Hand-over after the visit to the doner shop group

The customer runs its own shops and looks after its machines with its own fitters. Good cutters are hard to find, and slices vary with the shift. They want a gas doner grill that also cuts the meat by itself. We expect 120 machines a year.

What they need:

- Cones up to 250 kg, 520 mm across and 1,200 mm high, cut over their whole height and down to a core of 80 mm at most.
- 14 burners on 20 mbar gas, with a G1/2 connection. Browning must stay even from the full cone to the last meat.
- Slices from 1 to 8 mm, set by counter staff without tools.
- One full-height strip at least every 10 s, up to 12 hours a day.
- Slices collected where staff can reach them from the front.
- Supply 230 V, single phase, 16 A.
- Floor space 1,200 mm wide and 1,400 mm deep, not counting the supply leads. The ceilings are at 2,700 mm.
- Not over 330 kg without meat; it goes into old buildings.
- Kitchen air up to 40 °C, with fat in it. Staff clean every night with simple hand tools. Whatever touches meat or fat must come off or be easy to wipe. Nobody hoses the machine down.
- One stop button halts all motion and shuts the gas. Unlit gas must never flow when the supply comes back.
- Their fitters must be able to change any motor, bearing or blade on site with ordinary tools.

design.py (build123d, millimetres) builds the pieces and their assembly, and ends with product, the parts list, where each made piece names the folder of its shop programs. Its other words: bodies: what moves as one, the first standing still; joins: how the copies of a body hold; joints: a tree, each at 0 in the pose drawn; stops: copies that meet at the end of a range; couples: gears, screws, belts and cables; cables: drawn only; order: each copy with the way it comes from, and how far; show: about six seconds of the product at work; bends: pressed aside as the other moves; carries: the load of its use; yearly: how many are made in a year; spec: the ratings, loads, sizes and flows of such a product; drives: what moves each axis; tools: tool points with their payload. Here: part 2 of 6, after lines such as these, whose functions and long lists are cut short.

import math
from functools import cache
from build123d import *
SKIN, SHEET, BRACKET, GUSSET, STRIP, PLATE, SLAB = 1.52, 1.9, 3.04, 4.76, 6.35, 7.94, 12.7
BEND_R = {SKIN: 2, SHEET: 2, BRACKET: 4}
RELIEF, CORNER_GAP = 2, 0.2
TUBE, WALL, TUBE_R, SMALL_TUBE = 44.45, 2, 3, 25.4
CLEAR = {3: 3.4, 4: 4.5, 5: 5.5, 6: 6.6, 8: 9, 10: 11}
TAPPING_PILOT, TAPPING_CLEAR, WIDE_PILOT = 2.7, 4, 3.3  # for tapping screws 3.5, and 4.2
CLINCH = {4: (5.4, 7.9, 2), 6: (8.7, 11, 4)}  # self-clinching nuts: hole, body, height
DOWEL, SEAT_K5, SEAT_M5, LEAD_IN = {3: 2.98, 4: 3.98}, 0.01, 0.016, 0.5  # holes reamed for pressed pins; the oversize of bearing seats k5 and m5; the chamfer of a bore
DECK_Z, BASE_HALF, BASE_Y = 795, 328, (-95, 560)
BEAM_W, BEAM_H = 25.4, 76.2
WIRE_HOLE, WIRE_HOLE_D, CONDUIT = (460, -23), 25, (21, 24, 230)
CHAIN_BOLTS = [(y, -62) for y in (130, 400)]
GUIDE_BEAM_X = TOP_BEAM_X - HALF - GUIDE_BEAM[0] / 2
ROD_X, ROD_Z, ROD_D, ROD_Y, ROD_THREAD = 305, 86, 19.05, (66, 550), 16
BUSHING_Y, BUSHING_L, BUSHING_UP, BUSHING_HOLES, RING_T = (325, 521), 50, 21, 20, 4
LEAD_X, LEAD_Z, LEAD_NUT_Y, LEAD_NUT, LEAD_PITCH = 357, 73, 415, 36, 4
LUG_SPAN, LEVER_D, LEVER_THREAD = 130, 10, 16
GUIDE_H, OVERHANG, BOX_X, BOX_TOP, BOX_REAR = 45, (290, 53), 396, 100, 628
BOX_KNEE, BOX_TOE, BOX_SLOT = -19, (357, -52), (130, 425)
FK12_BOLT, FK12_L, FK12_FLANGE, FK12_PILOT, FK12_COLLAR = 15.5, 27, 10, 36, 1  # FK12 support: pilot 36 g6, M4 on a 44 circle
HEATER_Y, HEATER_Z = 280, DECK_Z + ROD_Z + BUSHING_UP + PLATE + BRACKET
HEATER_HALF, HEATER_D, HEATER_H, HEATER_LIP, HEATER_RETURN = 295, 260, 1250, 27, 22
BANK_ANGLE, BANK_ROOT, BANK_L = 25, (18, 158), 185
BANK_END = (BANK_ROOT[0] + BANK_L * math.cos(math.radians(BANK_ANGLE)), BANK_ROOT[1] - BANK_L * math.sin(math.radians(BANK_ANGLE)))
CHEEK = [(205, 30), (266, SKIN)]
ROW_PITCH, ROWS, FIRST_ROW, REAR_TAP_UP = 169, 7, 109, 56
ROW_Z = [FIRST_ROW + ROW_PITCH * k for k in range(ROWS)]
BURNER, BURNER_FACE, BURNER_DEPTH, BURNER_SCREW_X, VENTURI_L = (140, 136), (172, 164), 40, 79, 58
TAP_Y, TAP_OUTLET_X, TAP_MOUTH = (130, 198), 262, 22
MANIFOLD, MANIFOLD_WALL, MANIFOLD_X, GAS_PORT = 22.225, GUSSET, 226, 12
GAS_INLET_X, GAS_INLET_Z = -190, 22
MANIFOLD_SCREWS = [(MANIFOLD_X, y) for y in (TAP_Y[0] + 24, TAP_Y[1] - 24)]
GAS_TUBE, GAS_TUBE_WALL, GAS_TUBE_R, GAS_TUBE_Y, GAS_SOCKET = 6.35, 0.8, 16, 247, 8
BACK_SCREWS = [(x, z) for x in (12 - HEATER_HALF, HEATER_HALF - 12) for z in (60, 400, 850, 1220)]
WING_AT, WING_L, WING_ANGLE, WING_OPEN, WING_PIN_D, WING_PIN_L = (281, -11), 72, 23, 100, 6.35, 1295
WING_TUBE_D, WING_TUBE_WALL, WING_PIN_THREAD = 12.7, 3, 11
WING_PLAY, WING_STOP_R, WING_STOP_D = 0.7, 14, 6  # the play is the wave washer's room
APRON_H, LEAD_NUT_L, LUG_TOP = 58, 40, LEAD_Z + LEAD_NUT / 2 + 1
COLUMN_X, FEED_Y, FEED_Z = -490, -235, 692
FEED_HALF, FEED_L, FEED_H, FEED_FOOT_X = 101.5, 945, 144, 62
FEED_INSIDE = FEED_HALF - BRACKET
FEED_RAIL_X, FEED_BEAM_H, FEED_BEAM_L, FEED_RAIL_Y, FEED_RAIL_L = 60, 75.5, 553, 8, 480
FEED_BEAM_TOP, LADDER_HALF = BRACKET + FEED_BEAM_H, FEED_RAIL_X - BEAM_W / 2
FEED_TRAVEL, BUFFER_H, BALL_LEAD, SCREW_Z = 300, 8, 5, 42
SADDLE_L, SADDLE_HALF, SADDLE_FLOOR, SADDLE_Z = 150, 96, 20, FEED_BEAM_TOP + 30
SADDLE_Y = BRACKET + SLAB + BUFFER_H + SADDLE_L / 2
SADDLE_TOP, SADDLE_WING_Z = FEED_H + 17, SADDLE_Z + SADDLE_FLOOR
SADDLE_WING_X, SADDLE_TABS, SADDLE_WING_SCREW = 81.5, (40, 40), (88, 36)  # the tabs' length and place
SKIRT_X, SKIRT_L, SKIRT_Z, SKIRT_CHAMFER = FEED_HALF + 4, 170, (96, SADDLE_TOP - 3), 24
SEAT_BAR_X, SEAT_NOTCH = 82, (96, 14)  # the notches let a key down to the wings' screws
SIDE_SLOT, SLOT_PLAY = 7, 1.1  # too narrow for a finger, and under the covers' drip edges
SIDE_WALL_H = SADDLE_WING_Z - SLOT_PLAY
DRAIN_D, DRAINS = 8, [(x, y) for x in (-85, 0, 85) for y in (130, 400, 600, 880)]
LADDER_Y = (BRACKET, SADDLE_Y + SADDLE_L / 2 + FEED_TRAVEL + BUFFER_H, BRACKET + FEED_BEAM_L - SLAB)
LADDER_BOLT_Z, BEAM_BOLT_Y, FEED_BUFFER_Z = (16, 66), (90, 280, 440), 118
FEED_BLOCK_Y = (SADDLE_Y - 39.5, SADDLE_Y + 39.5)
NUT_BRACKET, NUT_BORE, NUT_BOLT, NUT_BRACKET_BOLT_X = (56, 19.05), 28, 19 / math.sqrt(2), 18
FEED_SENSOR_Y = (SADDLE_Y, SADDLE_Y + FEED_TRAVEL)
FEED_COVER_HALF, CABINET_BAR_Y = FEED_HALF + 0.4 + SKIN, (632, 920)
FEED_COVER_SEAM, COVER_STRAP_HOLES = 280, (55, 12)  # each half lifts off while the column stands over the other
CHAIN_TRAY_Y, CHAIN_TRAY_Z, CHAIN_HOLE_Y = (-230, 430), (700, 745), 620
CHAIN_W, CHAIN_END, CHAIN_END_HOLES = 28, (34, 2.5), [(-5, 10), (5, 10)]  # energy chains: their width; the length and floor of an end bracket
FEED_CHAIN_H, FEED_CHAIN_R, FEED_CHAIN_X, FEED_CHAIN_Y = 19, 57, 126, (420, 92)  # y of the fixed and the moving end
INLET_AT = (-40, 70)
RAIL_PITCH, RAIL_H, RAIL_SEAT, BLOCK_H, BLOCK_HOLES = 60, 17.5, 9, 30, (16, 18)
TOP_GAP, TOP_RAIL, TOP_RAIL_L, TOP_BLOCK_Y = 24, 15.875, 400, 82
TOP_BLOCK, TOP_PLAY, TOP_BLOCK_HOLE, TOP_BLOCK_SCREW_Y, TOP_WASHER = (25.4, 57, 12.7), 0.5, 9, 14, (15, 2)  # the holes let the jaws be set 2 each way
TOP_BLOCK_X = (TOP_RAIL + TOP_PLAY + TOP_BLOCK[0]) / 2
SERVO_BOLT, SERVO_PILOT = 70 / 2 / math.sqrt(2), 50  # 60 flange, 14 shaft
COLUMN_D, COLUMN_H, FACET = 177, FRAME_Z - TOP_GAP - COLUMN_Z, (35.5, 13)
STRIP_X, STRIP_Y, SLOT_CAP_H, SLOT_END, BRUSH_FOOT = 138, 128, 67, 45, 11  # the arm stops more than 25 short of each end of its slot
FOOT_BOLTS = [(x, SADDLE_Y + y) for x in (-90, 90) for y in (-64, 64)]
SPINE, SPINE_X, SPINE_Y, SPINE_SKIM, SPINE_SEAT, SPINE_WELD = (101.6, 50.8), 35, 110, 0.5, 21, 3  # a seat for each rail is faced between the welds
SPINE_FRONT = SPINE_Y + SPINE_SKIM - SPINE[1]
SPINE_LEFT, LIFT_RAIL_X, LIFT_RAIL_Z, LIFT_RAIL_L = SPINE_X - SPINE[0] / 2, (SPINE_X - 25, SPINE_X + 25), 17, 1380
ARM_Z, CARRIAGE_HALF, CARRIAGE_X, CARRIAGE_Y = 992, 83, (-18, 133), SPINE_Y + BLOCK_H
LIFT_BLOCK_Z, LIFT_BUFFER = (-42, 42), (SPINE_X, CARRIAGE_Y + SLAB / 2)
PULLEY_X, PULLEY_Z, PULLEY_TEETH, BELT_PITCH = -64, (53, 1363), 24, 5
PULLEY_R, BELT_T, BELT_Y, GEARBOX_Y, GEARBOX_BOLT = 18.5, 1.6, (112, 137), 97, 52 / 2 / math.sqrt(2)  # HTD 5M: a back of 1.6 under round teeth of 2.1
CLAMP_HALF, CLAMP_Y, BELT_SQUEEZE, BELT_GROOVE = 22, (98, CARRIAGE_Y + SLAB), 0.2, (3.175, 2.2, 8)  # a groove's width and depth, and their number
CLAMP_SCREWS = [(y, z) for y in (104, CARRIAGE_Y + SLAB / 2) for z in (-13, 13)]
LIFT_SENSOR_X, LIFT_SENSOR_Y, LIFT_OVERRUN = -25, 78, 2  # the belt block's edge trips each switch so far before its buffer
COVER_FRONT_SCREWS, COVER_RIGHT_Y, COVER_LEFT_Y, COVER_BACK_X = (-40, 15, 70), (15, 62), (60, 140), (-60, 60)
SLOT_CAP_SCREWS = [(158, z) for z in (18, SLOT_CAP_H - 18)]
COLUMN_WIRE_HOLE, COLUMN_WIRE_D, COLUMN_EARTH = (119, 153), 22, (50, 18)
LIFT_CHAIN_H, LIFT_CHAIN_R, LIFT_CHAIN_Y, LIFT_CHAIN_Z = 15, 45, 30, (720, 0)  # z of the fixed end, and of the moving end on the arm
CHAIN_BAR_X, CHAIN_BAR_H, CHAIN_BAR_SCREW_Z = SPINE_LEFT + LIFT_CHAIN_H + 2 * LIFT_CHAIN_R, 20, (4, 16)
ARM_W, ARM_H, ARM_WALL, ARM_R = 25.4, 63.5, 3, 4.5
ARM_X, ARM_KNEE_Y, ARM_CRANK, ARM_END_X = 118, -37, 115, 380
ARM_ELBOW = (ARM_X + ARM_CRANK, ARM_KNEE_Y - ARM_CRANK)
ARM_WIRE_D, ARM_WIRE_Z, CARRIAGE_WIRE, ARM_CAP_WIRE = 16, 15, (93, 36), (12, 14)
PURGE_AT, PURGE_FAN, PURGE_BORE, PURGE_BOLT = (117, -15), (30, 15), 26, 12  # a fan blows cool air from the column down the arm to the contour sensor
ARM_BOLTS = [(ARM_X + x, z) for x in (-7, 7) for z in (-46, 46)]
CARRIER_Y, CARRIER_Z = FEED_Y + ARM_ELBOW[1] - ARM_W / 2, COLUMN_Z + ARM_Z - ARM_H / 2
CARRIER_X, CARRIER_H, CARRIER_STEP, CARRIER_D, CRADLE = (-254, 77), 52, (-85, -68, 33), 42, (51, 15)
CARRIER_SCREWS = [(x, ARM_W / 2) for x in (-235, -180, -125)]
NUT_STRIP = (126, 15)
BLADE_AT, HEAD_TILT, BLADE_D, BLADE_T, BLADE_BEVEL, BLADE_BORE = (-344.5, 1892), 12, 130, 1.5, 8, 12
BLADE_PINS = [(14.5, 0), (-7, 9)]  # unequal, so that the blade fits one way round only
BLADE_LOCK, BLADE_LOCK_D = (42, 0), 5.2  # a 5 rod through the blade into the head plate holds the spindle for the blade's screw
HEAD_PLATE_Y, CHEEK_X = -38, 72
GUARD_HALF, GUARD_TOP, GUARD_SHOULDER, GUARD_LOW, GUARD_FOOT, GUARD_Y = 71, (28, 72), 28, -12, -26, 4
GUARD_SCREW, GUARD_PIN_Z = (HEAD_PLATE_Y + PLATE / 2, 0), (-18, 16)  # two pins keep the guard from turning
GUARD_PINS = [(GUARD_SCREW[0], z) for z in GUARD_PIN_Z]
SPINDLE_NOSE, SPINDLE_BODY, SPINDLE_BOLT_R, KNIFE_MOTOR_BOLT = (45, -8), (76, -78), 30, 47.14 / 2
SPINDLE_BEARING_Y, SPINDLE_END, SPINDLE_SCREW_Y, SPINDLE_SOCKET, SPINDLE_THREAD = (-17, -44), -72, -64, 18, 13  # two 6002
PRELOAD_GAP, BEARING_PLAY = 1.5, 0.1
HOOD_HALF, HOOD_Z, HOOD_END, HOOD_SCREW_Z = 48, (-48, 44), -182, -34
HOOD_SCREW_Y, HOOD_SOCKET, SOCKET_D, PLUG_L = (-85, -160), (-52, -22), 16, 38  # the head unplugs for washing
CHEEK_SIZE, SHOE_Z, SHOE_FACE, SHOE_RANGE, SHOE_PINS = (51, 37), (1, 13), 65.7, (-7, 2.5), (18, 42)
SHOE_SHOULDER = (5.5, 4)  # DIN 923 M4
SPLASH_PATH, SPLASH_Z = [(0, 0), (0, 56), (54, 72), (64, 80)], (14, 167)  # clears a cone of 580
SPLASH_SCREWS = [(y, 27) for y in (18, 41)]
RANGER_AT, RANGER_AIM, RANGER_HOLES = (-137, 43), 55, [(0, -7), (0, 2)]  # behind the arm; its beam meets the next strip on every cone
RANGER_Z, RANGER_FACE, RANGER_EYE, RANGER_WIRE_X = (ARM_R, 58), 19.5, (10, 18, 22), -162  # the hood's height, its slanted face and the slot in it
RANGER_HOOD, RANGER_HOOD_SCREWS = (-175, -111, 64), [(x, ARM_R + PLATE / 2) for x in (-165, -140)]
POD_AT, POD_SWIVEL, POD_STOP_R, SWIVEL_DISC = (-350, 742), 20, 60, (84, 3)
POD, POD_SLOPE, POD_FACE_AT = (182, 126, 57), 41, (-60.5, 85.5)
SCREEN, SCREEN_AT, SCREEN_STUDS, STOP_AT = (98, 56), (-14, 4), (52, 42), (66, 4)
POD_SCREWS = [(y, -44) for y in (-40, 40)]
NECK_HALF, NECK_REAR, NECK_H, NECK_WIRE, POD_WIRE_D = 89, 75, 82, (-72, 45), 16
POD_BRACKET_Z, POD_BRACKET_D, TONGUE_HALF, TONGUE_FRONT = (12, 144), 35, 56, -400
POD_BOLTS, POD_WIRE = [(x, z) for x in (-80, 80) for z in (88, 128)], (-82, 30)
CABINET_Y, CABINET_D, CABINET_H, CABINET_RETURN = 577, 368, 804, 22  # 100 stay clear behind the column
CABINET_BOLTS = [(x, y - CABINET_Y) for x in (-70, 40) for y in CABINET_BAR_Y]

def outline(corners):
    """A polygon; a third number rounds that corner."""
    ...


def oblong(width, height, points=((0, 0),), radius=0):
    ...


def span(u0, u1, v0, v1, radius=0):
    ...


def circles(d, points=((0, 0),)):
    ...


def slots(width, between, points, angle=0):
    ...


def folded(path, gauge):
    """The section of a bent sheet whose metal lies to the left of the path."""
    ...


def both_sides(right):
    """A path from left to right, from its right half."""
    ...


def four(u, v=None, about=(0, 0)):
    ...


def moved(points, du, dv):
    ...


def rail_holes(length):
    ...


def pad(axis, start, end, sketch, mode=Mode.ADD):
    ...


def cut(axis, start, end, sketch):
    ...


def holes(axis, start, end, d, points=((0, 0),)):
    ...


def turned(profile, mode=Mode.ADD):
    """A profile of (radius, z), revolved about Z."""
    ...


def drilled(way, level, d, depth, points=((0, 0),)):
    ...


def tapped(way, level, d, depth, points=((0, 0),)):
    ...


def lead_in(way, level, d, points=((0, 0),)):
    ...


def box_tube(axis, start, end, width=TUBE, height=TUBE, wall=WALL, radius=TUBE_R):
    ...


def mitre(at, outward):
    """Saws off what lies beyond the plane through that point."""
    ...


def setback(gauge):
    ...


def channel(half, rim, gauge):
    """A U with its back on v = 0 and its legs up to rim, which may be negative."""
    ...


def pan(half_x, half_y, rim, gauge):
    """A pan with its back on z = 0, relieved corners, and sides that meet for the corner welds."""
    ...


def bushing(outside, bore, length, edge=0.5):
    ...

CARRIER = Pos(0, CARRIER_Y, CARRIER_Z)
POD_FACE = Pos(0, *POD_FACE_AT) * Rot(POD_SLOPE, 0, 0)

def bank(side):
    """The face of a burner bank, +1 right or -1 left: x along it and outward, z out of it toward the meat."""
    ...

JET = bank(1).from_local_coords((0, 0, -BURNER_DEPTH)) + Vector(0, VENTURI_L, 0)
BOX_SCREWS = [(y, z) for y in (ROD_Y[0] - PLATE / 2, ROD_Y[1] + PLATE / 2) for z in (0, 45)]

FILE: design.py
def make_drive_cover():
    inset = setback(SKIN) + RELIEF
    with BuildPart() as cover:
        pad("Y", ROD_Y[0] - PLATE, BOX_REAR - inset, folded([(BASE_HALF + 6, BOX_TOE[1]), BOX_TOE, (BOX_X, BOX_KNEE), (BOX_X, BOX_TOP),
                (350, BOX_TOP)], SKIN))
        pad("Z", BOX_KNEE + inset, BOX_TOP - inset, folded([(BOX_X, BOX_REAR - 20), (BOX_X, BOX_REAR), (BASE_HALF + 6, BOX_REAR)], SKIN))
        cut("X", BOX_X - SKIN, BOX_X, slots(LEVER_D + 2, BOX_SLOT[1] - BOX_SLOT[0], [(sum(BOX_SLOT) / 2, LEAD_Z)]))
        holes("X", BOX_X - SKIN, BOX_X, CLEAR[4], BOX_SCREWS)
    return cover.part


# The heater

WING_STOP_ANGLE = 180 - WING_ANGLE + WING_OPEN + math.degrees(math.asin((WING_STOP_D + SKIN) / 2 / WING_STOP_R))
WING_STOP = (WING_AT[0] + WING_STOP_R * math.cos(math.radians(WING_STOP_ANGLE)), WING_AT[1] + WING_STOP_R * math.sin(math.radians(WING_STOP_ANGLE)))


def heater_plan(lug):
    return outline(both_sides([BANK_ROOT, BANK_END, *CHEEK, (CHEEK[1][0], lug, 8), (HEATER_HALF, lug, 8), (HEATER_HALF, HEATER_D, 3)]))


def make_heater_floor():
    with BuildPart() as floor:
        pad("Z", -BRACKET, 0, heater_plan(-32))
        holes("Z", -BRACKET, 0, 6, both_sides([WING_AT]))
        holes("Z", -BRACKET, 0, CLEAR[5], MANIFOLD_SCREWS)
        cut("Z", -BRACKET, 0, slots(12, 50, [(x, 215) for x in range(-160, 161, 40)], 90))
    return floor.part


def make_heater_roof():
    with BuildPart() as roof:
        pad("Z", 0, SHEET, heater_plan(-21))
        holes("Z", 0, SHEET, WING_PIN_D + 0.35, both_sides([WING_AT]))
        holes("Z", 0, SHEET, CLEAR[5], MANIFOLD_SCREWS)
        cut("Z", 0, SHEET, slots(12, 50, [(x, 210) for x in range(-180, 181, 30)], 90))
    return roof.part


def heater_side():
    pad("Z", 0, HEATER_H, folded([(-HEATER_LIP, 0), (0, 0), (0, HEATER_D), (-HEATER_RETURN, HEATER_D)], SKIN))


def make_right_side():
    with BuildPart() as side:
        heater_side()
        holes("Y", HEATER_D - SKIN, HEATER_D, TAPPING_PILOT, [(x - HEATER_HALF, z) for x, z in BACK_SCREWS if x > 0])
        holes("X", -SKIN, 0, 14, [(y, z + up) for y, up in zip(TAP_Y, (0, REAR_TAP_UP)) for z in ROW_Z])
    return side.part


def make_left_side():
    with BuildPart() as side:
        heater_side()
        mirror(about=Plane.YZ, mode=Mode.REPLACE)
        holes("Y", HEATER_D - SKIN, HEATER_D, TAPPING_PILOT, [(x + HEATER_HALF, z) for x, z in BACK_SCREWS if x < 0])
    return side.part


def make_burner_wall():
    with BuildPart() as wall:
        pad("Z", 0, HEATER_H, folded(both_sides([BANK_ROOT, BANK_END, *CHEEK, (HEATER_HALF - 5, SKIN)]), SKIN))
        for side in (-1, 1):
            rows = [side * z for z in ROW_Z]
            extrude(bank(side) * oblong(BURNER[0] + 2, BURNER[1] + 2, [(0, z) for z in rows], 3), amount=-SKIN, mode=Mode.SUBTRACT)
            extrude(bank(side) * circles(TAPPING_PILOT, [(x, z) for x in (-BURNER_SCREW_X, BURNER_SCREW_X) for z in rows]), amount=-SKIN,
                    mode=Mode.SUBTRACT)
    return wall.part


def make_heater_back():
    with BuildPart() as back:
        pad("Y", 0, SKIN, span(2 - HEATER_HALF, HEATER_HALF - 2, 0, HEATER_H, 3))
        holes("Y", 0, SKIN, TAPPING_CLEAR, BACK_SCREWS)
        holes("Y", 0, SKIN, 26, [(GAS_INLET_X, GAS_INLET_Z)])
        cut("Y", 0, SKIN, slots(8, 110, [(x, z + up) for x in (-130, 130) for z in ROW_Z for up in (-20, 0, 20)]))
    return back.part


def make_apron():
    with BuildPart() as apron:
        pad("Z", -APRON_H, 0, folded(both_sides(moved([BANK_ROOT, BANK_END, (270, 40)], 0, 4)), SKIN))
    return apron.part


def make_carriage_bar():
    with BuildPart() as bar:
        pad("Z", -PLATE, 0, span(-27, 27, BUSHING_Y[0] - BUSHING_L / 2 - HEATER_Y - 3, BUSHING_Y[1] + BUSHING_L / 2 - HEATER_Y + 3, 3))
        holes("Z", -PLATE, 0, 5, [hole for y in BUSHING_Y for hole in four(BUSHING_HOLES, about=(0, y - HEATER_Y))])
    return bar.part


LUG_X = LEAD_X + LEAD_NUT / 2 + 1


def make_drive_lug():
    inner, top = ROD_X + 27 - LEAD_X, LUG_TOP - LEAD_Z
    with BuildPart() as lug:
        pad("Y", -LUG_SPAN / 2, LUG_SPAN / 2, folded([(inner, ROD_Z + BUSHING_UP + PLATE - LEAD_Z), (inner, top), (LUG_X - LEAD_X, top),
                                                      (LUG_X - LEAD_X, -13)], BRACKET))
        holes("X", 0, 30, CLEAR[8])
    return lug.part


def make_wing():
    reach = (HEATER_H - WING_PLAY) / 2 - 2
    with BuildPart() as wing:
        pad("Z", -reach, reach, folded([(WING_TUBE_D / 2, -SKIN / 2), (WING_L, -SKIN / 2), (WING_L + 11, 5)], SKIN))
    return wing.part


def make_wing_tube():
    """The wing's hinge and its backbone."""
    with BuildPart() as tube:
        pad("Z", 0, HEATER_H - WING_PLAY, circles(WING_TUBE_D))
        holes("Z", 0, HEATER_H, WING_TUBE_D - 2 * WING_TUBE_WALL)
    return tube.part


def make_wing_pin():
    r = WING_PIN_D / 2
    with BuildPart() as pin:
        turned([(0, 0), (2.5, 0), (3, 0.5), (3, WING_PIN_THREAD), (r, WING_PIN_THREAD), (r, WING_PIN_L - 0.5), (r - 0.5, WING_PIN_L),
                (0, WING_PIN_L)])
    return pin.part


def manifold(up):
    box_tube("Z", GUSSET, HEATER_H - GUSSET, MANIFOLD, MANIFOLD, MANIFOLD_WALL)
    holes("X", 0, MANIFOLD, 10, [(0, z + up) for z in ROW_Z])


def make_front_manifold():
    with BuildPart() as tube:
        manifold(0)
        holes("Y", 0, MANIFOLD, GAS_PORT, [(0, GAS_INLET_Z)])
    return tube.part


def make_rear_manifold():
    with BuildPart() as tube:
        manifold(REAR_TAP_UP)
        for axis in "XY":
            holes(axis, -MANIFOLD, 0, GAS_PORT, [(0, GAS_INLET_Z)])
    return tube.part


def make_manifold_link():
    with BuildPart() as link:
        box_tube("Y", 0, TAP_Y[1] - TAP_Y[0] - MANIFOLD, MANIFOLD, MANIFOLD, MANIFOLD_WALL)
    return link.part


def make_gas_header():
    with BuildPart() as header:
        box_tube("X", -MANIFOLD, MANIFOLD_X - MANIFOLD / 2 - GAS_INLET_X, MANIFOLD, MANIFOLD, MANIFOLD_WALL)
        holes("Y", 0, MANIFOLD, GAS_PORT)
    return header.part


def make_header_cap():
    with BuildPart() as cap:
        pad("Z", 0, BRACKET, oblong(MANIFOLD, MANIFOLD, radius=TUBE_R))
    return cap.part


def make_manifold_plate():
    with BuildPart() as plate:
        pad("Z", 0, GUSSET, span(-16, 16, TAP_Y[0] - 17, TAP_Y[1] + 17, 3))
        holes("Z", 0, GUSSET, 5, moved(MANIFOLD_SCREWS, -MANIFOLD_X, 0))
    return plate.part


NIPPLE_L, NIPPLE_BORE, HOSE_END_L, PIPE_THREAD = 78, 13, 26, (20.955, 1.814, 16)  # G1/2


def make_gas_nipple():
    r, thread = PIPE_THREAD[0] / 2, NIPPLE_L - PIPE_THREAD[2]
    with BuildPart() as nipple:
        turned([(NIPPLE_BORE / 2, 0), (r, 0), (r, thread - 4), (9, thread - 4), (9, thread), (r, thread), (r, NIPPLE_L - 1.5), (r - 1.5, NIPPLE_L),
                (NIPPLE_BORE / 2, NIPPLE_L)])
    return nipple.part


def gas_tube_path(long):
    """From the tap's outlet round the back of the heater to the burner's jet; the burner's row is z = 0."""
    tap = Vector(TAP_OUTLET_X, TAP_Y[long] + TAP_MOUTH - GAS_SOCKET, REAR_TAP_UP * long)
    jet = Vector(-JET.X if long else JET.X, JET.Y - GAS_SOCKET, 0)
    return [tap, Vector(tap.X, GAS_TUBE_Y, tap.Z), Vector(jet.X, GAS_TUBE_Y, 0), jet]


def gas_tube(long):
    with BuildLine() as line:
        FilletPolyline(*gas_tube_path(long), radius=GAS_TUBE_R)
    with BuildSketch(Plane(gas_tube_path(long)[0], z_dir=(0, 1, 0))) as ring:
        Circle(GAS_TUBE / 2)
        Circle(GAS_TUBE / 2 - GAS_TUBE_WALL, mode=Mode.SUBTRACT)
    sweep(ring.sketch, line.line)


def make_short_gas_tube():
    with BuildPart() as tube:
        gas_tube(False)
    return tube.part


def make_long_gas_tube():
    with BuildPart() as tube:
        gas_tube(True)
    return tube.part


# The feed unit

BASE_WIRE = (WIRE_HOLE[0] - FEED_Y, DECK_Z + WIRE_HOLE[1] - FEED_Z)


def make_feed_housing():
    with BuildPart() as housing:
        pad("Y", 0, FEED_L, channel(FEED_HALF, FEED_H, BRACKET))
        cut("X", -FEED_HALF, FEED_HALF, span(0, CABINET_Y, SIDE_WALL_H, FEED_H))
        holes("Z", 0, BRACKET, CLEAR[6], [(x, y) for x in (-FEED_RAIL_X, FEED_RAIL_X) for y in BEAM_BOLT_Y])
        holes("Z", 0, BRACKET, DRAIN_D, DRAINS)
        holes("X", FEED_INSIDE, FEED_HALF, WIRE_HOLE_D, [BASE_WIRE, (CHAIN_HOLE_Y, BASE_WIRE[1])])
    return housing.part


def housing_end():
    pad("Y", 0, BRACKET, outline([(-FEED_INSIDE, BRACKET, BEND_R[BRACKET]), (FEED_INSIDE, BRACKET, BEND_R[BRACKET]), (FEED_INSIDE, FEED_H),
                                  (-FEED_INSIDE, FEED_H)]))


def make_housing_front():
    with BuildPart() as plate:
        housing_end()
        holes("Y", 0, BRACKET, CLINCH[6][0], POD_BOLTS)
        holes("Y", 0, BRACKET, POD_WIRE_D, [POD_WIRE])
    return plate.part


def make_housing_rear():
    with BuildPart() as plate:
        housing_end()
        cut("Y", 0, BRACKET, oblong(32.5, 24.5, [INLET_AT], 2))  # IEC 60320 C20 inlet
        holes("Y", 0, BRACKET, 3, moved([(-22, 0), (22, 0)], *INLET_AT))
    return plate.part


def make_cabinet_bar():
    with BuildPart() as bar:
        pad("Z", -PLATE, 0, oblong(2 * FEED_INSIDE, 25))
        holes("Z", -PLATE, 0, 6, {(x, 0) for x, y in CABINET_BOLTS})
    return bar.part


CHAIN_HALF = (-BASE_HALF - COLUMN_X - FEED_HALF) / 2


def make_chain_tray():
    with BuildPart() as tray:
        pad("Y", *CHAIN_TRAY_Y, channel(CHAIN_HALF, CHAIN_TRAY_Z[1] - CHAIN_TRAY_Z[0], BRACKET))
        holes("X", 0, CHAIN_HALF, CLINCH[6][0], moved(CHAIN_BOLTS, 0, DECK_Z - CHAIN_TRAY_Z[0]))
        holes("Z", 0, BRACKET, 4, moved(CHAIN_END_HOLES, FEED_CHAIN_X - FEED_HALF - CHAIN_HALF, FEED_Y + FEED_CHAIN_Y[0]))
        holes("Z", 0, BRACKET, DRAIN_D, [(0, y) for y in (-120, 100, 320)])
    return tray.part


LADDER_BOLTS = [(y + SLAB / 2, z) for y in LADDER_Y for z in LADDER_BOLT_Z]


def make_feed_beam():
    with BuildPart() as beam:
        pad("Y", BRACKET, BRACKET + FEED_BEAM_L, span(-BEAM_W / 2, BEAM_W / 2, BRACKET, FEED_BEAM_TOP))
        tapped("+Z", FEED_BEAM_TOP, 5, 10, [(0, FEED_RAIL_Y + y) for y in rail_holes(FEED_RAIL_L)])
        tapped("-Z", BRACKET, 6, 16, [(0, y) for y in BEAM_BOLT_Y])
        holes("X", -BEAM_W, BEAM_W, CLEAR[5], LADDER_BOLTS)
        holes("X", -BEAM_W, BEAM_W, 8, [(y, SCREW_Z) for y in FEED_SENSOR_Y])
    return beam.part


def ladder_plate(tongue):
    """A cross plate between the beams; its tongue carries a buffer and the cover."""
    upper = [(30, FEED_BEAM_TOP, 3), (30, FEED_H)] if tongue else []
    pad("Y", 0, SLAB, outline(both_sides([(LADDER_HALF, BRACKET + 1), (LADDER_HALF, FEED_BEAM_TOP), *upper])))
    for way, x in (("-X", -LADDER_HALF), ("+X", LADDER_HALF)):
        tapped(way, x, 5, 11, [(SLAB / 2, z) for z in LADDER_BOLT_Z])
    if tongue:
        holes("Y", 0, SLAB, 4, [(0, FEED_BUFFER_Z)])
        tapped("+Z", FEED_H, 4, 9, [(x, SLAB / 2) for x in (-18, 18)])


def make_end_plate():
    with BuildPart() as plate:
        ladder_plate(True)
        holes("Y", 0, SLAB, 26, [(0, SCREW_Z)])  # floating 6000 bearing
        lead_in("+Y", SLAB, 26, [(0, SCREW_Z)])
    return plate.part


def make_support_plate():
    with BuildPart() as plate:
        ladder_plate(True)
        holes("Y", 0, SLAB, FK12_PILOT, [(0, SCREW_Z)])
        lead_in("-Y", 0, FK12_PILOT, [(0, SCREW_Z)])
        holes("Y", 0, SLAB, 4, four(FK12_BOLT, about=(0, SCREW_Z)))
    return plate.part


def make_servo_plate():
    with BuildPart() as plate:
        ladder_plate(False)
        holes("Y", 0, SLAB, SERVO_PILOT, [(0, SCREW_Z)])
        lead_in("+Y", SLAB, SERVO_PILOT, [(0, SCREW_Z)])
        holes("Y", 0, SLAB, 5, four(SERVO_BOLT, about=(0, SCREW_Z)))
    return plate.part


def make_nut_bracket():
    (width, thick), top = NUT_BRACKET, SADDLE_Z - SCREW_Z
    with BuildPart() as bracket:
        pad("Y", -thick / 2, thick / 2, span(-width / 2, width / 2, -25, top, 2))
        holes("Y", -thick, thick, NUT_BORE)
        lead_in("-Y", -thick / 2, NUT_BORE)
        holes("Y", -thick, thick, 5, four(NUT_BOLT))
        tapped("+Z", top, 6, 14, [(-NUT_BRACKET_BOLT_X, 0), (NUT_BRACKET_BOLT_X, 0)])
    return bracket.part


SADDLE_SCREWS = [hole for x in (-FEED_RAIL_X, FEED_RAIL_X) for y in FEED_BLOCK_Y for hole in four(*BLOCK_HOLES, about=(x, y - SADDLE_Y))]


SADDLE_WING_SCREWS = [(x, k * SADDLE_WING_SCREW[1]) for x in (-SADDLE_WING_SCREW[0], SADDLE_WING_SCREW[0]) for k in (-1, 0, 1)]


def make_saddle():
    with BuildPart() as saddle:
        pad("Z", 0, SADDLE_FLOOR, oblong(2 * SADDLE_HALF, SADDLE_L))
        holes("Z", 0, SADDLE_FLOOR, CLEAR[5], SADDLE_SCREWS)
        holes("Z", 0, SADDLE_FLOOR, CLEAR[6], [(-NUT_BRACKET_BOLT_X, 0), (NUT_BRACKET_BOLT_X, 0)])
        holes("Z", 0, SADDLE_FLOOR, 6, SADDLE_WING_SCREWS)
    return saddle.part


def make_saddle_wing():
    """Reaches out through the side slot; its tabs are welded in the skirt from outside."""
    length, at = SADDLE_TABS
    with BuildPart() as wing:
        pad("Z", 0, GUSSET, span(SADDLE_WING_X, SKIRT_X, -SADDLE_L / 2, SADDLE_L / 2))
        pad("Z", 0, GUSSET, oblong(GUSSET, length, [(SKIRT_X + GUSSET / 2, y) for y in (-at, at)]))
        holes("Z", 0, GUSSET, CLEAR[6], SADDLE_WING_SCREWS[3:])
    return wing.part


def make_saddle_skirt():
    (low, high), (length, at), half = SKIRT_Z, SADDLE_TABS, SKIRT_L / 2
    with BuildPart() as skirt:
        pad("X", SKIRT_X, SKIRT_X + GUSSET, outline(both_sides([(half - SKIRT_CHAMFER, low, 4), (half, low + SKIRT_CHAMFER, 4), (half, high, 4)])))
        cut("X", SKIRT_X, SKIRT_X + GUSSET, oblong(length + 0.3, GUSSET + 0.2, both_sides([(at, SADDLE_WING_Z + GUSSET / 2)])))
    return skirt.part


def make_column_seat():
    depth, width = SEAT_NOTCH
    with BuildPart() as seat:
        pad("Z", -SLAB, 0, span(SEAT_BAR_X, SKIRT_X, -SADDLE_L / 2, SADDLE_L / 2))
        cut("Z", -SLAB, 0, slots(width, 20, [(depth - 10 - width / 2, y) for x, y in SADDLE_WING_SCREWS[3:]]))
        holes("Z", -SLAB, 0, 8, moved(FOOT_BOLTS[2:], 0, -SADDLE_Y))
    return seat.part


def make_chain_shelf():
    with BuildPart() as shelf:
        pad("Z", 0, GUSSET, outline([(SKIRT_X + GUSSET - FEED_CHAIN_X, -6), (CHAIN_W / 2, -6, 4), (CHAIN_W / 2, 24, 4),
                                     (SKIRT_X + GUSSET - FEED_CHAIN_X, 24)]))
        holes("Z", 0, GUSSET, 4, CHAIN_END_HOLES)
    return shelf.part


FEED_COVER_SCREWS = [(x, y + SLAB / 2) for x in (-18, 18) for y in LADDER_Y[:2]]
COVER_STRAP_SCREWS = four(*COVER_STRAP_HOLES, about=(0, FEED_COVER_SEAM))


def feed_cover(start, end):
    """A roof over the housing's whole width, from start to end."""
    pad("Y", start, end, channel(FEED_COVER_HALF, SIDE_WALL_H + SIDE_SLOT - FEED_H - SKIN, SKIN))
    holes("Z", -SKIN, 0, CLEAR[4], [(x, y) for x, y in FEED_COVER_SCREWS + COVER_STRAP_SCREWS if start < y < end])


def make_front_feed_cover():
    with BuildPart() as cover:
        feed_cover(0, FEED_COVER_SEAM - 0.25)
    return cover.part


def make_rear_feed_cover():
    with BuildPart() as cover:
        feed_cover(FEED_COVER_SEAM + 0.25, CABINET_Y - 1)
    return cover.part


def make_cover_strap():
    with BuildPart() as strap:
        pad("Z", -GUSSET, 0, oblong(2 * COVER_STRAP_HOLES[0] + 40, 44, radius=3))
        holes("Z", -GUSSET, 0, 4, four(*COVER_STRAP_HOLES))
    return strap.part

# The column

def column_plate():
    """The foot and the cap fill the inside of the covers, which are screwed to their edges."""
    side, rear, strip = FEED_HALF - SKIN, COLUMN_D - SKIN, STRIP_X - SKIN
    pad("Z", 0, SLAB, outline([(-side, FACET[1] + 1.5), (FACET[0] - FEED_HALF + 1, SKIN), (side, SKIN, 3), (side, STRIP_Y + 3, 1),
                               (strip - SHEET - 0.5, STRIP_Y + 3, 2),
                               (strip - SHEET - 0.5, rear, 2), (-side, rear, 1)]))
    tapped("+Y", rear, 4, 8, [(x, SLAB / 2) for x in COVER_BACK_X])
    tapped("+X", side, 4, 8, [(y, SLAB / 2) for y in COVER_RIGHT_Y])
    tapped("-X", -side, 4, 8, [(y, SLAB / 2) for y in COVER_LEFT_Y])
    holes("Z", 0, SLAB, 4, [LIFT_BUFFER])


def make_column_foot():
    with BuildPart() as foot:
        column_plate()
        tapped("-Y", SKIN, 4, 8, [(x, SLAB / 2) for x in COVER_FRONT_SCREWS])
        holes("Z", 0, SLAB, CLEAR[8], FOOT_BOLTS)
        holes("Z", 0, SLAB, COLUMN_WIRE_D, [COLUMN_WIRE_HOLE])
    return foot.part


TOP_BLOCK_AT = (GUIDE_BEAM_X - COLUMN_X, TOP_BLOCK_Y)
TOP_BLOCK_SCREWS = four(TOP_BLOCK_X, TOP_BLOCK_SCREW_Y, TOP_BLOCK_AT)


def make_column_cap():
    with BuildPart() as cap:
        column_plate()
        holes("Z", 0, SLAB, 5, TOP_BLOCK_SCREWS)
    return cap.part


def make_top_block():
    width, length, height = TOP_BLOCK
    with BuildPart() as jaw:
        pad("Z", 0, height, oblong(width, length))
        holes("Z", 0, height, TOP_BLOCK_HOLE, [(0, -TOP_BLOCK_SCREW_Y), (0, TOP_BLOCK_SCREW_Y)])
    return jaw.part


def make_spine():
    back = SPINE[1] / 2
    with BuildPart() as spine:
        box_tube("Z", SLAB, COLUMN_H - SLAB, *SPINE, GUSSET, 7)
        cut("Y", back - SPINE_SKIM, back, oblong(SPINE_SEAT, COLUMN_H - 2 * (SLAB + SPINE_WELD), [(x - SPINE_X, COLUMN_H / 2) for x in LIFT_RAIL_X]))
        holes("Y", 0, back, 5, [(x - SPINE_X, LIFT_RAIL_Z + z) for x in LIFT_RAIL_X for z in rail_holes(LIFT_RAIL_L)])
    return spine.part


def make_chain_lug():
    """Holds the fixed end of the lift's energy chain."""
    with BuildPart() as lug:
        pad("X", -GUSSET, 0, span(-CHAIN_W / 2, SPINE_FRONT + 25 - LIFT_CHAIN_Y, -6, 24, 3))
        holes("X", -GUSSET, 0, 4, CHAIN_END_HOLES)
    return lug.part


def make_chain_bar():
    """Reaches from the carriage past the spine to the chain's moving end; the cables are tied along its top."""
    length = CARRIAGE_Y - LIFT_CHAIN_Y
    with BuildPart() as bar:
        pad("X", 0, PLATE, outline([(-CHAIN_W / 2, 0, 3), (length, 0), (length, CHAIN_BAR_H), (-CHAIN_W / 2, CHAIN_BAR_H, 3)]))
        holes("X", 0, PLATE, 4, CHAIN_END_HOLES)
        tapped("+Y", length, 4, 10, [(PLATE / 2, z) for z in CHAIN_BAR_SCREW_Z])
    return bar.part


def make_gearbox_plate():
    with BuildPart() as plate:
        pad("Y", 0, PLATE, outline([(-30, SLAB - PULLEY_Z[0]), (SPINE_LEFT - PULLEY_X, SLAB - PULLEY_Z[0]), (SPINE_LEFT - PULLEY_X, 26),
                                    (-30, 26, 4)]))
        holes("Y", 0, PLATE, 40.2)
        holes("Y", 0, PLATE, CLEAR[5], four(GEARBOX_BOLT))
    return plate.part


def make_idler_plate():
    top = COLUMN_H - SLAB - PULLEY_Z[1]
    with BuildPart() as plate:
        pad("Y", 0, PLATE, outline([(-20, -24, 4), (SPINE_LEFT - PULLEY_X, -24), (SPINE_LEFT - PULLEY_X, top), (-20, top)]))
        cut("Y", 0, PLATE, slots(10.3, 12, [(0, 0)], 90))
        holes("Z", -24, 0, 4, [(0, PLATE / 2)])
    return plate.part


def make_sensor_lug():
    reach = SPINE_LEFT - LIFT_SENSOR_X
    with BuildPart() as lug:
        pad("Y", 0, GUSSET, outline([(-8, -10, 4), (reach, -10), (reach, 10), (-8, 10, 4)]))
        holes("Y", 0, GUSSET, 8)
    return lug.part


CARRIAGE_SCREWS = [hole for x in LIFT_RAIL_X for z in LIFT_BLOCK_Z for hole in four(*BLOCK_HOLES, about=(x, z))]

CHAIN_BAR_SCREWS = [(CHAIN_BAR_X + PLATE / 2, z) for z in CHAIN_BAR_SCREW_Z]


def make_carriage():
    left, right = CARRIAGE_X
    with BuildPart() as carriage:
        pad("Y", 0, SLAB, outline([(left, -CARRIAGE_HALF, 3), (70, -CARRIAGE_HALF), (100, -58, 10), (right, -58, 5), (right, 58, 5), (100, 58, 10),
                                   (70, CARRIAGE_HALF), (left, CARRIAGE_HALF, 3)]))
        holes("Y", 0, SLAB, CLEAR[5], CARRIAGE_SCREWS)
        holes("Y", 0, SLAB, CLEAR[6], ARM_BOLTS)
        holes("Y", 0, SLAB, CLEAR[4], CHAIN_BAR_SCREWS)
        holes("Y", 0, SLAB, ARM_WIRE_D, [(ARM_X, ARM_WIRE_Z), CARRIAGE_WIRE])
        holes("Y", 0, SLAB, PURGE_BORE, [PURGE_AT])
        holes("Y", 0, SLAB, 3, four(PURGE_BOLT, about=PURGE_AT))
        tapped("-X", left, 5, 12, moved(CLAMP_SCREWS[2:], -CARRIAGE_Y, 0))
    return carriage.part


BELT_BACK = PULLEY_X + PULLEY_R + BELT_T


CLAMP_LAND, BELT_CHANNEL = BELT_T - BELT_SQUEEZE, BELT_Y[1] - BELT_Y[0] + 1
GROOVE_Z = [BELT_PITCH * (k - (BELT_GROOVE[2] - 1) / 2) for k in range(BELT_GROOVE[2])]


def make_belt_block():
    """The belt's back lies in its channel; the plate is screwed down on the lands beside it."""
    with BuildPart() as block:
        pad("X", -CLAMP_LAND, CARRIAGE_X[0] - BELT_BACK, span(*CLAMP_Y, -CLAMP_HALF, CLAMP_HALF, 2))
        cut("X", -CLAMP_LAND, 0, oblong(BELT_CHANNEL, 2 * CLAMP_HALF, [(sum(BELT_Y) / 2, 0)]))
        holes("X", -CLAMP_LAND, 30, 5, CLAMP_SCREWS[:2])
        holes("X", -CLAMP_LAND, 30, CLEAR[5], CLAMP_SCREWS[2:])
    return block.part


def make_belt_plate():
    """Its round grooves take eight of the belt's teeth."""
    (width, depth, _), middle = BELT_GROOVE, sum(BELT_Y) / 2
    r = width / 2
    with BuildPart() as plate:
        pad("X", -PLATE, 0, span(*CLAMP_Y, -CLAMP_HALF, CLAMP_HALF, 2))
        cut("X", r - depth, 0, slots(width, BELT_CHANNEL, [(middle, z) for z in GROOVE_Z]))
        with Locations(*[(r - depth, middle, z) for z in GROOVE_Z]):
            Cylinder(r, BELT_CHANNEL, rotation=(90, 0, 0), mode=Mode.SUBTRACT)
            with Locations((0, -BELT_CHANNEL / 2), (0, BELT_CHANNEL / 2)):
                Sphere(r, rotation=(90, 0, 0), mode=Mode.SUBTRACT)
        holes("X", -PLATE, 0, CLEAR[5], CLAMP_SCREWS)
    return plate.part


PLATE_LEVELS = (SLAB / 2, COLUMN_H - SLAB / 2)
COVER_RIGHT_SCREWS, COVER_LEFT_SCREWS, COVER_BACK_SCREWS = ([(u, z) for u in row for z in PLATE_LEVELS]
                                                            for row in (COVER_RIGHT_Y, COVER_LEFT_Y, COVER_BACK_X))


def make_front_cover():
    with BuildPart() as cover:
        pad("Z", 0, COLUMN_H, folded([(-FEED_HALF, COLUMN_D), (-FEED_HALF, FACET[1]), (FACET[0] - FEED_HALF, 0), (FEED_HALF, 0),
                                      (FEED_HALF, STRIP_Y)], SKIN))
        holes("Y", 0, SKIN, CLEAR[4], [(x, PLATE_LEVELS[0]) for x in COVER_FRONT_SCREWS])
        holes("X", 0, FEED_HALF, CLEAR[4], COVER_RIGHT_SCREWS)
        holes("X", -FEED_HALF, 0, CLEAR[4], COVER_LEFT_SCREWS)
    return cover.part


SLOT_SCREWS = SLOT_CAP_SCREWS + moved(SLOT_CAP_SCREWS, 0, COLUMN_H - SLOT_CAP_H)


def make_rear_cover():
    with BuildPart() as cover:
        pad("Z", 0, COLUMN_H, folded([(STRIP_X, STRIP_Y), (STRIP_X, COLUMN_D), (SKIN + CORNER_GAP - FEED_HALF, COLUMN_D)], SKIN))
        holes("Y", COLUMN_D - SKIN, COLUMN_D, CLEAR[4], COVER_BACK_SCREWS)
        holes("X", STRIP_X - SKIN, STRIP_X, CLEAR[4], SLOT_SCREWS)
    return cover.part


def slot_cap():
    """Closes one end of the slot that the arm runs in."""
    pad("Z", 0, SLOT_CAP_H, folded([(FEED_HALF + 0.5, STRIP_Y), (STRIP_X - SKIN, STRIP_Y), (STRIP_X - SKIN, STRIP_Y + 39)], SHEET))
    cut("Z", SLOT_END, SLOT_CAP_H, span(FEED_HALF, STRIP_X, STRIP_Y, STRIP_Y + BRUSH_FOOT + 1))
    holes("X", STRIP_X - 5, STRIP_X, CLINCH[4][0], SLOT_CAP_SCREWS)


def make_slot_cap():
    with BuildPart() as cap:
        slot_cap()
    return cap.part


def make_top_slot_cap():
    with BuildPart() as cap:
        slot_cap()
        mirror(about=Plane.XY, mode=Mode.REPLACE)
    return cap.part


# The arm

ARM_MITRE = math.tan(math.radians(22.5))
ARM_ROOT_L, ARM_CRANK_L, ARM_FRONT_L = CARRIAGE_Y - PLATE - ARM_KNEE_Y, ARM_CRANK * math.sqrt(2), ARM_END_X - ARM_ELBOW[0]


def arm_tube(length, start, end):
    box_tube("X", -ARM_W * bool(start), length + ARM_W * bool(end), ARM_W, ARM_H, ARM_WALL, ARM_R)
    if start:
        mitre((0, 0, 0), (-1, ARM_MITRE, 0))
    if end:
        mitre((length, 0, 0), (1, ARM_MITRE, 0))


def make_arm_flange():
    with BuildPart() as flange:
        pad("Y", -PLATE, 0, oblong(30, 112, radius=3))
        holes("Y", -PLATE, 0, 6, moved(ARM_BOLTS, -ARM_X, 0))
        holes("Y", -PLATE, 0, ARM_WIRE_D, [(0, ARM_WIRE_Z), (0, PURGE_AT[1])])
    return flange.part


def make_arm_root():
    with BuildPart() as tube:
        arm_tube(ARM_ROOT_L, False, True)
    return tube.part


def make_arm_crank():
    with BuildPart() as tube:
        arm_tube(ARM_CRANK_L, True, True)
    return tube.part


def make_arm_front():
    with BuildPart() as tube:
        arm_tube(ARM_FRONT_L, True, False)
        holes("Z", -ARM_H, 0, CLEAR[6], [(x - COLUMN_X - ARM_ELBOW[0], 0) for x, y in CARRIER_SCREWS])
        holes("Y", 0, ARM_W, ARM_WIRE_D, [(RANGER_WIRE_X - COLUMN_X - ARM_ELBOW[0], 0)])
    return tube.part


def make_nut_strip():
    middle = CARRIER_SCREWS[1][0]
    with BuildPart() as strip:
        pad("Z", 0, STRIP, oblong(*NUT_STRIP))
        holes("Z", 0, STRIP, 6, [(x - middle, 0) for x, y in CARRIER_SCREWS])
    return strip.part


def make_arm_cap():
    with BuildPart() as cap:
        pad("X", 0, SHEET, oblong(ARM_W, ARM_H, radius=ARM_R))
        holes("X", 0, SHEET, ARM_CAP_WIRE[0], [(0, ARM_CAP_WIRE[1])])
    return cap.part


# The knife head

RANGER = CARRIER * Pos(*RANGER_AT, RANGER_Z[0] + PLATE) * Rot(0, 0, -RANGER_AIM)
RANGER_SCREWS = [tuple((CARRIER.inverse() * RANGER * Pos(*hole, 0)).position)[:2] for hole in RANGER_HOLES]


def ranger_plan(inset=0, radius=()):
    """From the arm's rear wall round the contour sensor; one face stands square to its beam."""
    (left, right, rear), (x, y), face = RANGER_HOOD, RANGER_AT, RANGER_FACE - inset
    left, right, rear = left + inset, right - inset, rear - inset
    sin, cos = math.sin(math.radians(RANGER_AIM)), math.cos(math.radians(RANGER_AIM))
    corners = [(right, y + (face - (right - x) * sin) / cos), (x + (face - (rear - y) * cos) / sin, rear), (left, rear)]
    return [(right, ARM_W), *[(*corner, *radius) for corner in corners], (left, ARM_W)]


def make_sensor_shelf():
    with BuildPart() as shelf:
        pad("Z", RANGER_Z[0], RANGER_Z[0] + PLATE, outline(ranger_plan(SKIN, [BEND_R[SKIN] + 0.5])))
        holes("Z", 0, ARM_H, CLEAR[3], RANGER_SCREWS)
        holes("Z", 0, ARM_H, CLEAR[3], [(RANGER_WIRE_X, RANGER_AT[1])])  # drain
        tapped("+Y", RANGER_HOOD[2] - SKIN, 4, 8, RANGER_HOOD_SCREWS)
    return shelf.part


def make_sensor_hood():
    """Shades the sensor from the burners; the purge air leaves by its slot and keeps the fat off the lenses."""
    width, between, up = RANGER_EYE
    eye = Plane(CARRIER.inverse() * RANGER * Pos(0, RANGER_FACE, up) * Rot(90, 0, 0))
    with BuildPart() as hood:
        pad("Z", *RANGER_Z, folded(ranger_plan(), SKIN))
        extrude(eye * slots(width, between, [(0, 0)], 90), amount=SKIN, mode=Mode.SUBTRACT)
        holes("Y", RANGER_HOOD[2] - SKIN, RANGER_HOOD[2], CLEAR[4], RANGER_HOOD_SCREWS)
    return hood.part


def make_sensor_lid():
    with BuildPart() as lid:
        pad("Z", RANGER_Z[1], RANGER_Z[1] + SKIN, outline(ranger_plan(0, [setback(SKIN)])))
    return lid.part


def make_head_carrier():
    left, right = CARRIER_X[0], CHEEK_X + GUSSET
    with BuildPart() as carrier:
        pad("X", left, right, folded([(-BRACKET, CARRIER_H), (-BRACKET, -BRACKET), (CARRIER_D, -BRACKET)], BRACKET))
        cut("Y", -BRACKET, 0, outline([(CARRIER_STEP[0], CARRIER_H), CARRIER_STEP[1:], (-CRADLE[0], CARRIER_STEP[2]), (-CRADLE[0], CRADLE[1], 3),
                                       (*CRADLE, 3),
                                       (CRADLE[0], CARRIER_STEP[2]), (right, CARRIER_STEP[2]), (right, CARRIER_H)]))
        holes("Z", -BRACKET, 0, CLEAR[6], CARRIER_SCREWS)
    return carrier.part


SHOE_LEVEL = sum(SHOE_Z) / 2


def make_head_cheek():
    with BuildPart() as cheek:
        pad("X", 0, GUSSET, outline([(0, 0, BEND_R[BRACKET]), (CHEEK_SIZE[0], 0, 3), (CHEEK_SIZE[0] - 4, CHEEK_SIZE[1], 3), (0, CHEEK_SIZE[1] - 4)]))
        holes("X", 0, GUSSET, 4, [(SHOE_PINS[0], SHOE_LEVEL), *SPLASH_SCREWS])
        holes("X", 0, GUSSET, DOWEL[4], [(SHOE_PINS[1], SHOE_LEVEL)])
    return cheek.part


HEAD_PLATE_FOOT = (CARRIER_Z - BLADE_AT[1] - HEAD_PLATE_Y * math.sin(math.radians(HEAD_TILT))) / math.cos(math.radians(HEAD_TILT))
SPINDLE_BOLTS = [(SPINDLE_BOLT_R, 0), (-SPINDLE_BOLT_R, 0), (0, SPINDLE_BOLT_R), (0, -SPINDLE_BOLT_R)]


def make_head_plate():
    side, top, lean = GUARD_HALF - SKIN, GUARD_TOP[1] - SKIN, 1.2
    with BuildPart() as plate:
        pad("Y", HEAD_PLATE_Y, HEAD_PLATE_Y + PLATE, outline(both_sides([(GUARD_TOP[0] - lean, top, 3), (side, GUARD_SHOULDER - lean, 3), (side, -32),
                (CHEEK_X, -36), (CHEEK_X, HEAD_PLATE_FOOT)])))
        holes("Y", HEAD_PLATE_Y, 0, SPINDLE_NOSE[0])
        lead_in("-Y", HEAD_PLATE_Y, SPINDLE_NOSE[0])
        holes("Y", HEAD_PLATE_Y, 0, CLEAR[5], SPINDLE_BOLTS)
        tapped("-X", -side, 4, 9, [GUARD_SCREW])
        drilled("+X", side, DOWEL[4], 10, GUARD_PINS)
        drilled("+Y", HEAD_PLATE_Y + PLATE, BLADE_LOCK_D, 4, [BLADE_LOCK])
    return plate.part


TRAY_SIDE = HOOD_HALF - SKIN
HOOD_SCREWS = [(y, HOOD_SCREW_Z) for y in HOOD_SCREW_Y]


def make_motor_tray():
    inset, end, rim = setback(BRACKET) + RELIEF, HOOD_END + SKIN, HOOD_SCREW_Z + 5 - HOOD_Z[0]
    with BuildPart() as tray:
        pad("Y", end + inset, HOOD_SCREW_Y[0] + 12, channel(TRAY_SIDE, rim, BRACKET))
        pad("Z", 0, BRACKET, span(inset - TRAY_SIDE, TRAY_SIDE - inset, HOOD_SCREW_Y[0], HEAD_PLATE_Y))
        pad("X", -20, 20, folded([(end, rim), (end, 0), (end + 30, 0)], BRACKET))
        holes("X", -TRAY_SIDE, TRAY_SIDE, 4, moved(HOOD_SCREWS, 0, -HOOD_Z[0]))
        holes("Y", end, end + BRACKET, 4, [(0, HOOD_SCREW_Z - HOOD_Z[0])])
    return tray.part


def make_motor_cover():
    inset, drop, root = setback(SKIN) + RELIEF, HOOD_Z[0] - HOOD_Z[1], -setback(SKIN)
    reach = HOOD_HALF - SKIN - CORNER_GAP
    with BuildPart() as cover:
        pad("Y", HOOD_END + inset, HEAD_PLATE_Y - 0.5, channel(HOOD_HALF, drop, SKIN))
        pad("X", inset - HOOD_HALF, HOOD_HALF - inset, folded([(HOOD_END + 20, 0), (HOOD_END, 0), (HOOD_END, drop)], SKIN))
        pad("Y", HOOD_END, HOOD_END + SKIN, span(-reach, reach, root, drop))
        for side in (-1, 1):
            pad("X", side * HOOD_HALF, side * (HOOD_HALF - SKIN), span(HOOD_END + SKIN + CORNER_GAP, HOOD_END + 20, root, drop))
        holes("X", -HOOD_HALF, HOOD_HALF, CLEAR[4], moved(HOOD_SCREWS, 0, -HOOD_Z[1]))
        holes("Y", HOOD_END, HOOD_END + SKIN, CLEAR[4], [(0, HOOD_SCREW_Z - HOOD_Z[1])])
        holes("X", -HOOD_HALF, 0, SOCKET_D + 0.2, moved([HOOD_SOCKET], 0, -HOOD_Z[1]))
    return cover.part


def make_spindle_housing():
    (nose_d, front), (body_d, rear), shoulder = SPINDLE_NOSE, SPINDLE_BODY, SPINDLE_BEARING_Y[0]
    nose, body = (nose_d - 0.04) / 2, body_d / 2
    with BuildPart() as housing:
        turned([(14, front), (nose - 1, front), (nose, front - 1), (nose, HEAD_PLATE_Y), (body, HEAD_PLATE_Y), (body, rear), (19.05, rear),
                (19.05, rear + 2),
                (16.5, rear + 2), (16, rear + 2.5), (16, shoulder), (14, shoulder)])
        tapped("+Z", HEAD_PLATE_Y, 5, 11, SPINDLE_BOLTS)
        tapped("-Z", rear, 4, 10, four(KNIFE_MOTOR_BOLT))
        holes("X", 0, body, 7, [(0, SPINDLE_SCREW_Y)])
    return housing.part


def make_spindle():
    seat, pilot = (15 + SEAT_K5) / 2, (BLADE_BORE - 0.04) / 2
    with BuildPart() as spindle:
        turned([(0, -0.2), (pilot, -0.2), (pilot, -BLADE_T), (18, -BLADE_T), (18, -6.5), (9, -6.5), (9, SPINDLE_BEARING_Y[0]),
                (seat, SPINDLE_BEARING_Y[0]), (seat, SPINDLE_END + 0.5), (7, SPINDLE_END), (0, SPINDLE_END)])
        tapped("+Z", -0.2, 6, SPINDLE_THREAD)
        drilled("-Z", SPINDLE_END, 8, SPINDLE_SOCKET)
        holes("Z", -7, 0, DOWEL[3], BLADE_PINS)
        holes("X", 0, 8, CLEAR[4], [(0, SPINDLE_SCREW_Y)])
    return spindle.part


def make_inner_spacer():
    with BuildPart() as spacer:
        bushing(20, 15.1, SPINDLE_BEARING_Y[0] - SPINDLE_BEARING_Y[1] - 9, 0.3)
    return spacer.part


def make_outer_spacer():
    """Shorter than the inner one by the axial play of the two bearings, which the spring takes out."""
    with BuildPart() as spacer:
        bushing(31.8, 28, SPINDLE_BEARING_Y[0] - SPINDLE_BEARING_Y[1] - 9 - BEARING_PLAY, 0.3)
    return spacer.part


def make_outer_sleeve():
    """Stands on the motor's pilot and backs the wave spring that preloads both bearings."""
    start = SPINDLE_BODY[1] + 2
    with BuildPart() as sleeve:
        bushing(31.8, 28, SPINDLE_BEARING_Y[1] - 9 - PRELOAD_GAP - start, 0.3)
        holes("X", 0, 16, 7, [(0, SPINDLE_SCREW_Y - start)])
    return sleeve.part


def make_drive_collar():
    length = SPINDLE_BEARING_Y[1] - 9 - SPINDLE_END
    with BuildPart() as collar:
        turned([(8, 0), (12.5, 0), (12.5, length - 4), (10, length - 1.5), (10, length), (8, length), (7.55, length - 0.5), (7.55, 0.5)])
        holes("X", 0, 13, 4, [(0, SPINDLE_SCREW_Y - SPINDLE_END)])
    return collar.part


def blade_holes():
    holes("Z", -SHEET, SHEET, 3.3, BLADE_PINS)
    holes("Z", -SHEET, SHEET, BLADE_LOCK_D, both_sides([BLADE_LOCK]))


def make_blade():
    r, bore = BLADE_D / 2, BLADE_BORE / 2
    with BuildPart() as blade:
        turned([(bore, 0), (r, 0), (r - BLADE_BEVEL, -BLADE_T), (bore, -BLADE_T)])
        blade_holes()
    return blade.part


def guard_path(low):
    return both_sides([GUARD_TOP, (GUARD_HALF, GUARD_SHOULDER), (GUARD_HALF, low)])


def make_guard_band():
    """Drops over the head plate, its slot over the two pins."""
    top = GUARD_PIN_Z[1]
    with BuildPart() as band:
        pad("Y", HEAD_PLATE_Y - 4, GUARD_Y, folded(guard_path(GUARD_FOOT)[::-1], SKIN))
        holes("X", -GUARD_HALF, 0, CLEAR[4], [GUARD_SCREW])
        cut("X", 0, GUARD_HALF, slots(4.2, top - GUARD_FOOT, [(GUARD_SCREW[0], (top + GUARD_FOOT) / 2)], 90))
    return band.part


def make_guard_face():
    with BuildPart() as face:
        pad("Y", 0, SKIN, outline([(*corner, setback(SKIN)) for corner in guard_path(GUARD_LOW)]))
    return face.part


SHOE_HALF = CHEEK_X + GUSSET + BRACKET


def make_shoe():
    ends = (SHOE_PINS[0] - SHOE_RANGE[1], SHOE_PINS[1] - SHOE_RANGE[0])
    with BuildPart() as shoe:
        pad("Z", *SHOE_Z, folded(both_sides([(SHOE_HALF, SHOE_FACE), (SHOE_HALF, 10)])[::-1], BRACKET))
        cut("X", -SHOE_HALF, SHOE_HALF, slots(4.2, ends[1] - ends[0], [(sum(ends) / 2, SHOE_LEVEL)]))
        cut("X", -SHOE_HALF, 0, slots(SHOE_SHOULDER[0] + 0.2, SHOE_RANGE[1] - SHOE_RANGE[0], [(SHOE_PINS[0] - sum(SHOE_RANGE) / 2, SHOE_LEVEL)]))
    return shoe.part


def make_splash_plate():
    low, high = SPLASH_Z
    with BuildPart() as plate:
        pad("Z", low, high, folded(SPLASH_PATH[::-1], SKIN))
        cut("X", -1, 5, outline([(-1, high + 1), (-1, high - 36), (0, high - 36), (0, high, 28), (36, high), (36, high + 1)]))
        holes("X", 0, SKIN, CLEAR[4], SPLASH_SCREWS)
        cut("X", 0, SKIN, slots(5, 16, [(SPLASH_SCREWS[0][0], 56)], 90))
    return plate.part


# The pod

def make_pod_bracket():
    with BuildPart() as bracket:
        pad("Z", *POD_BRACKET_Z, channel(FEED_HALF, -POD_BRACKET_D, BRACKET))
        holes("Y", -BRACKET, 0, CLEAR[6], POD_BOLTS)
        holes("Y", -BRACKET, 0, POD_WIRE_D, [POD_WIRE])
    return bracket.part


def make_pod_tongue():
    with BuildPart() as tongue:
        pad("Y", TONGUE_FRONT - POD_AT[0], FEED_Y - BRACKET - POD_AT[0], channel(TONGUE_HALF, -24, BRACKET))
        holes("Z", -BRACKET, 0, 8.2)
        with BuildSketch():
            SlotArc(Edge.make_circle(POD_STOP_R, start_angle=90 - POD_SWIVEL, end_angle=90 + POD_SWIVEL), 5.3)
        extrude(amount=-BRACKET, mode=Mode.SUBTRACT)
    return tongue.part


def make_swivel_disc():
    with BuildPart() as disc:
        pad("Z", -SWIVEL_DISC[1], 0, circles(SWIVEL_DISC[0]))
        holes("Z", -SWIVEL_DISC[1], 0, 8.3)
    return disc.part


def make_pod_neck():
    foot = (POD_FACE * Pos(0, 0, -POD[2])).position
    front = lambda z: foot.Y + (z - foot.Z) / math.tan(math.radians(POD_SLOPE))
    inset, low, high = setback(SHEET) + RELIEF, SHEET + CORNER_GAP, NECK_H - SHEET - CORNER_GAP
    reach = NECK_HALF - inset
    with BuildPart() as neck:
        pad("X", -reach, reach, folded([(front(SHEET), 0), (NECK_REAR, 0), (NECK_REAR, NECK_H), (front(NECK_H), NECK_H)], SHEET))
        pad("Z", inset, NECK_H - inset, folded(both_sides([(NECK_HALF, NECK_REAR), (NECK_HALF, NECK_REAR - 20)])[::-1], SHEET))
        root = NECK_REAR - setback(SHEET)
        for side in (-1, 1):
            pad("X", side * NECK_HALF, side * (NECK_HALF - SHEET),
                outline([(root, low), (root, high), (front(high), high), (front(low + 2), low + 2), (front(low + 2), low)]))
        holes("Z", 0, SHEET, POD_WIRE_D, [NECK_WIRE])
    return neck.part


def make_pod_back():
    width, height, depth = POD
    reach = height / 2 - SKIN - 0.3
    with BuildPart() as back:
        pad("Y", -reach, reach, channel(width / 2 - SKIN, 20, SHEET))
        holes("X", -width, width, CLINCH[4][0], moved(POD_SCREWS, 0, depth))
        cut("Z", 0, SHEET, oblong(130, 60, radius=8))
    return back.part


def make_pod_case():
    width, height, depth = POD
    with BuildPart() as case:
        pan(width / 2, height / 2, -depth, SKIN)
        cut("Z", -SKIN, 0, oblong(*SCREEN, [SCREEN_AT], 1.5))
        holes("Z", -SKIN, 0, 22.3, [STOP_AT])  # IEC 60947-5-1 hole
        holes("Z", -SKIN, 0, 3, four(*SCREEN_STUDS, about=SCREEN_AT))
        holes("X", -width, width, CLEAR[4], POD_SCREWS)
    return case.part
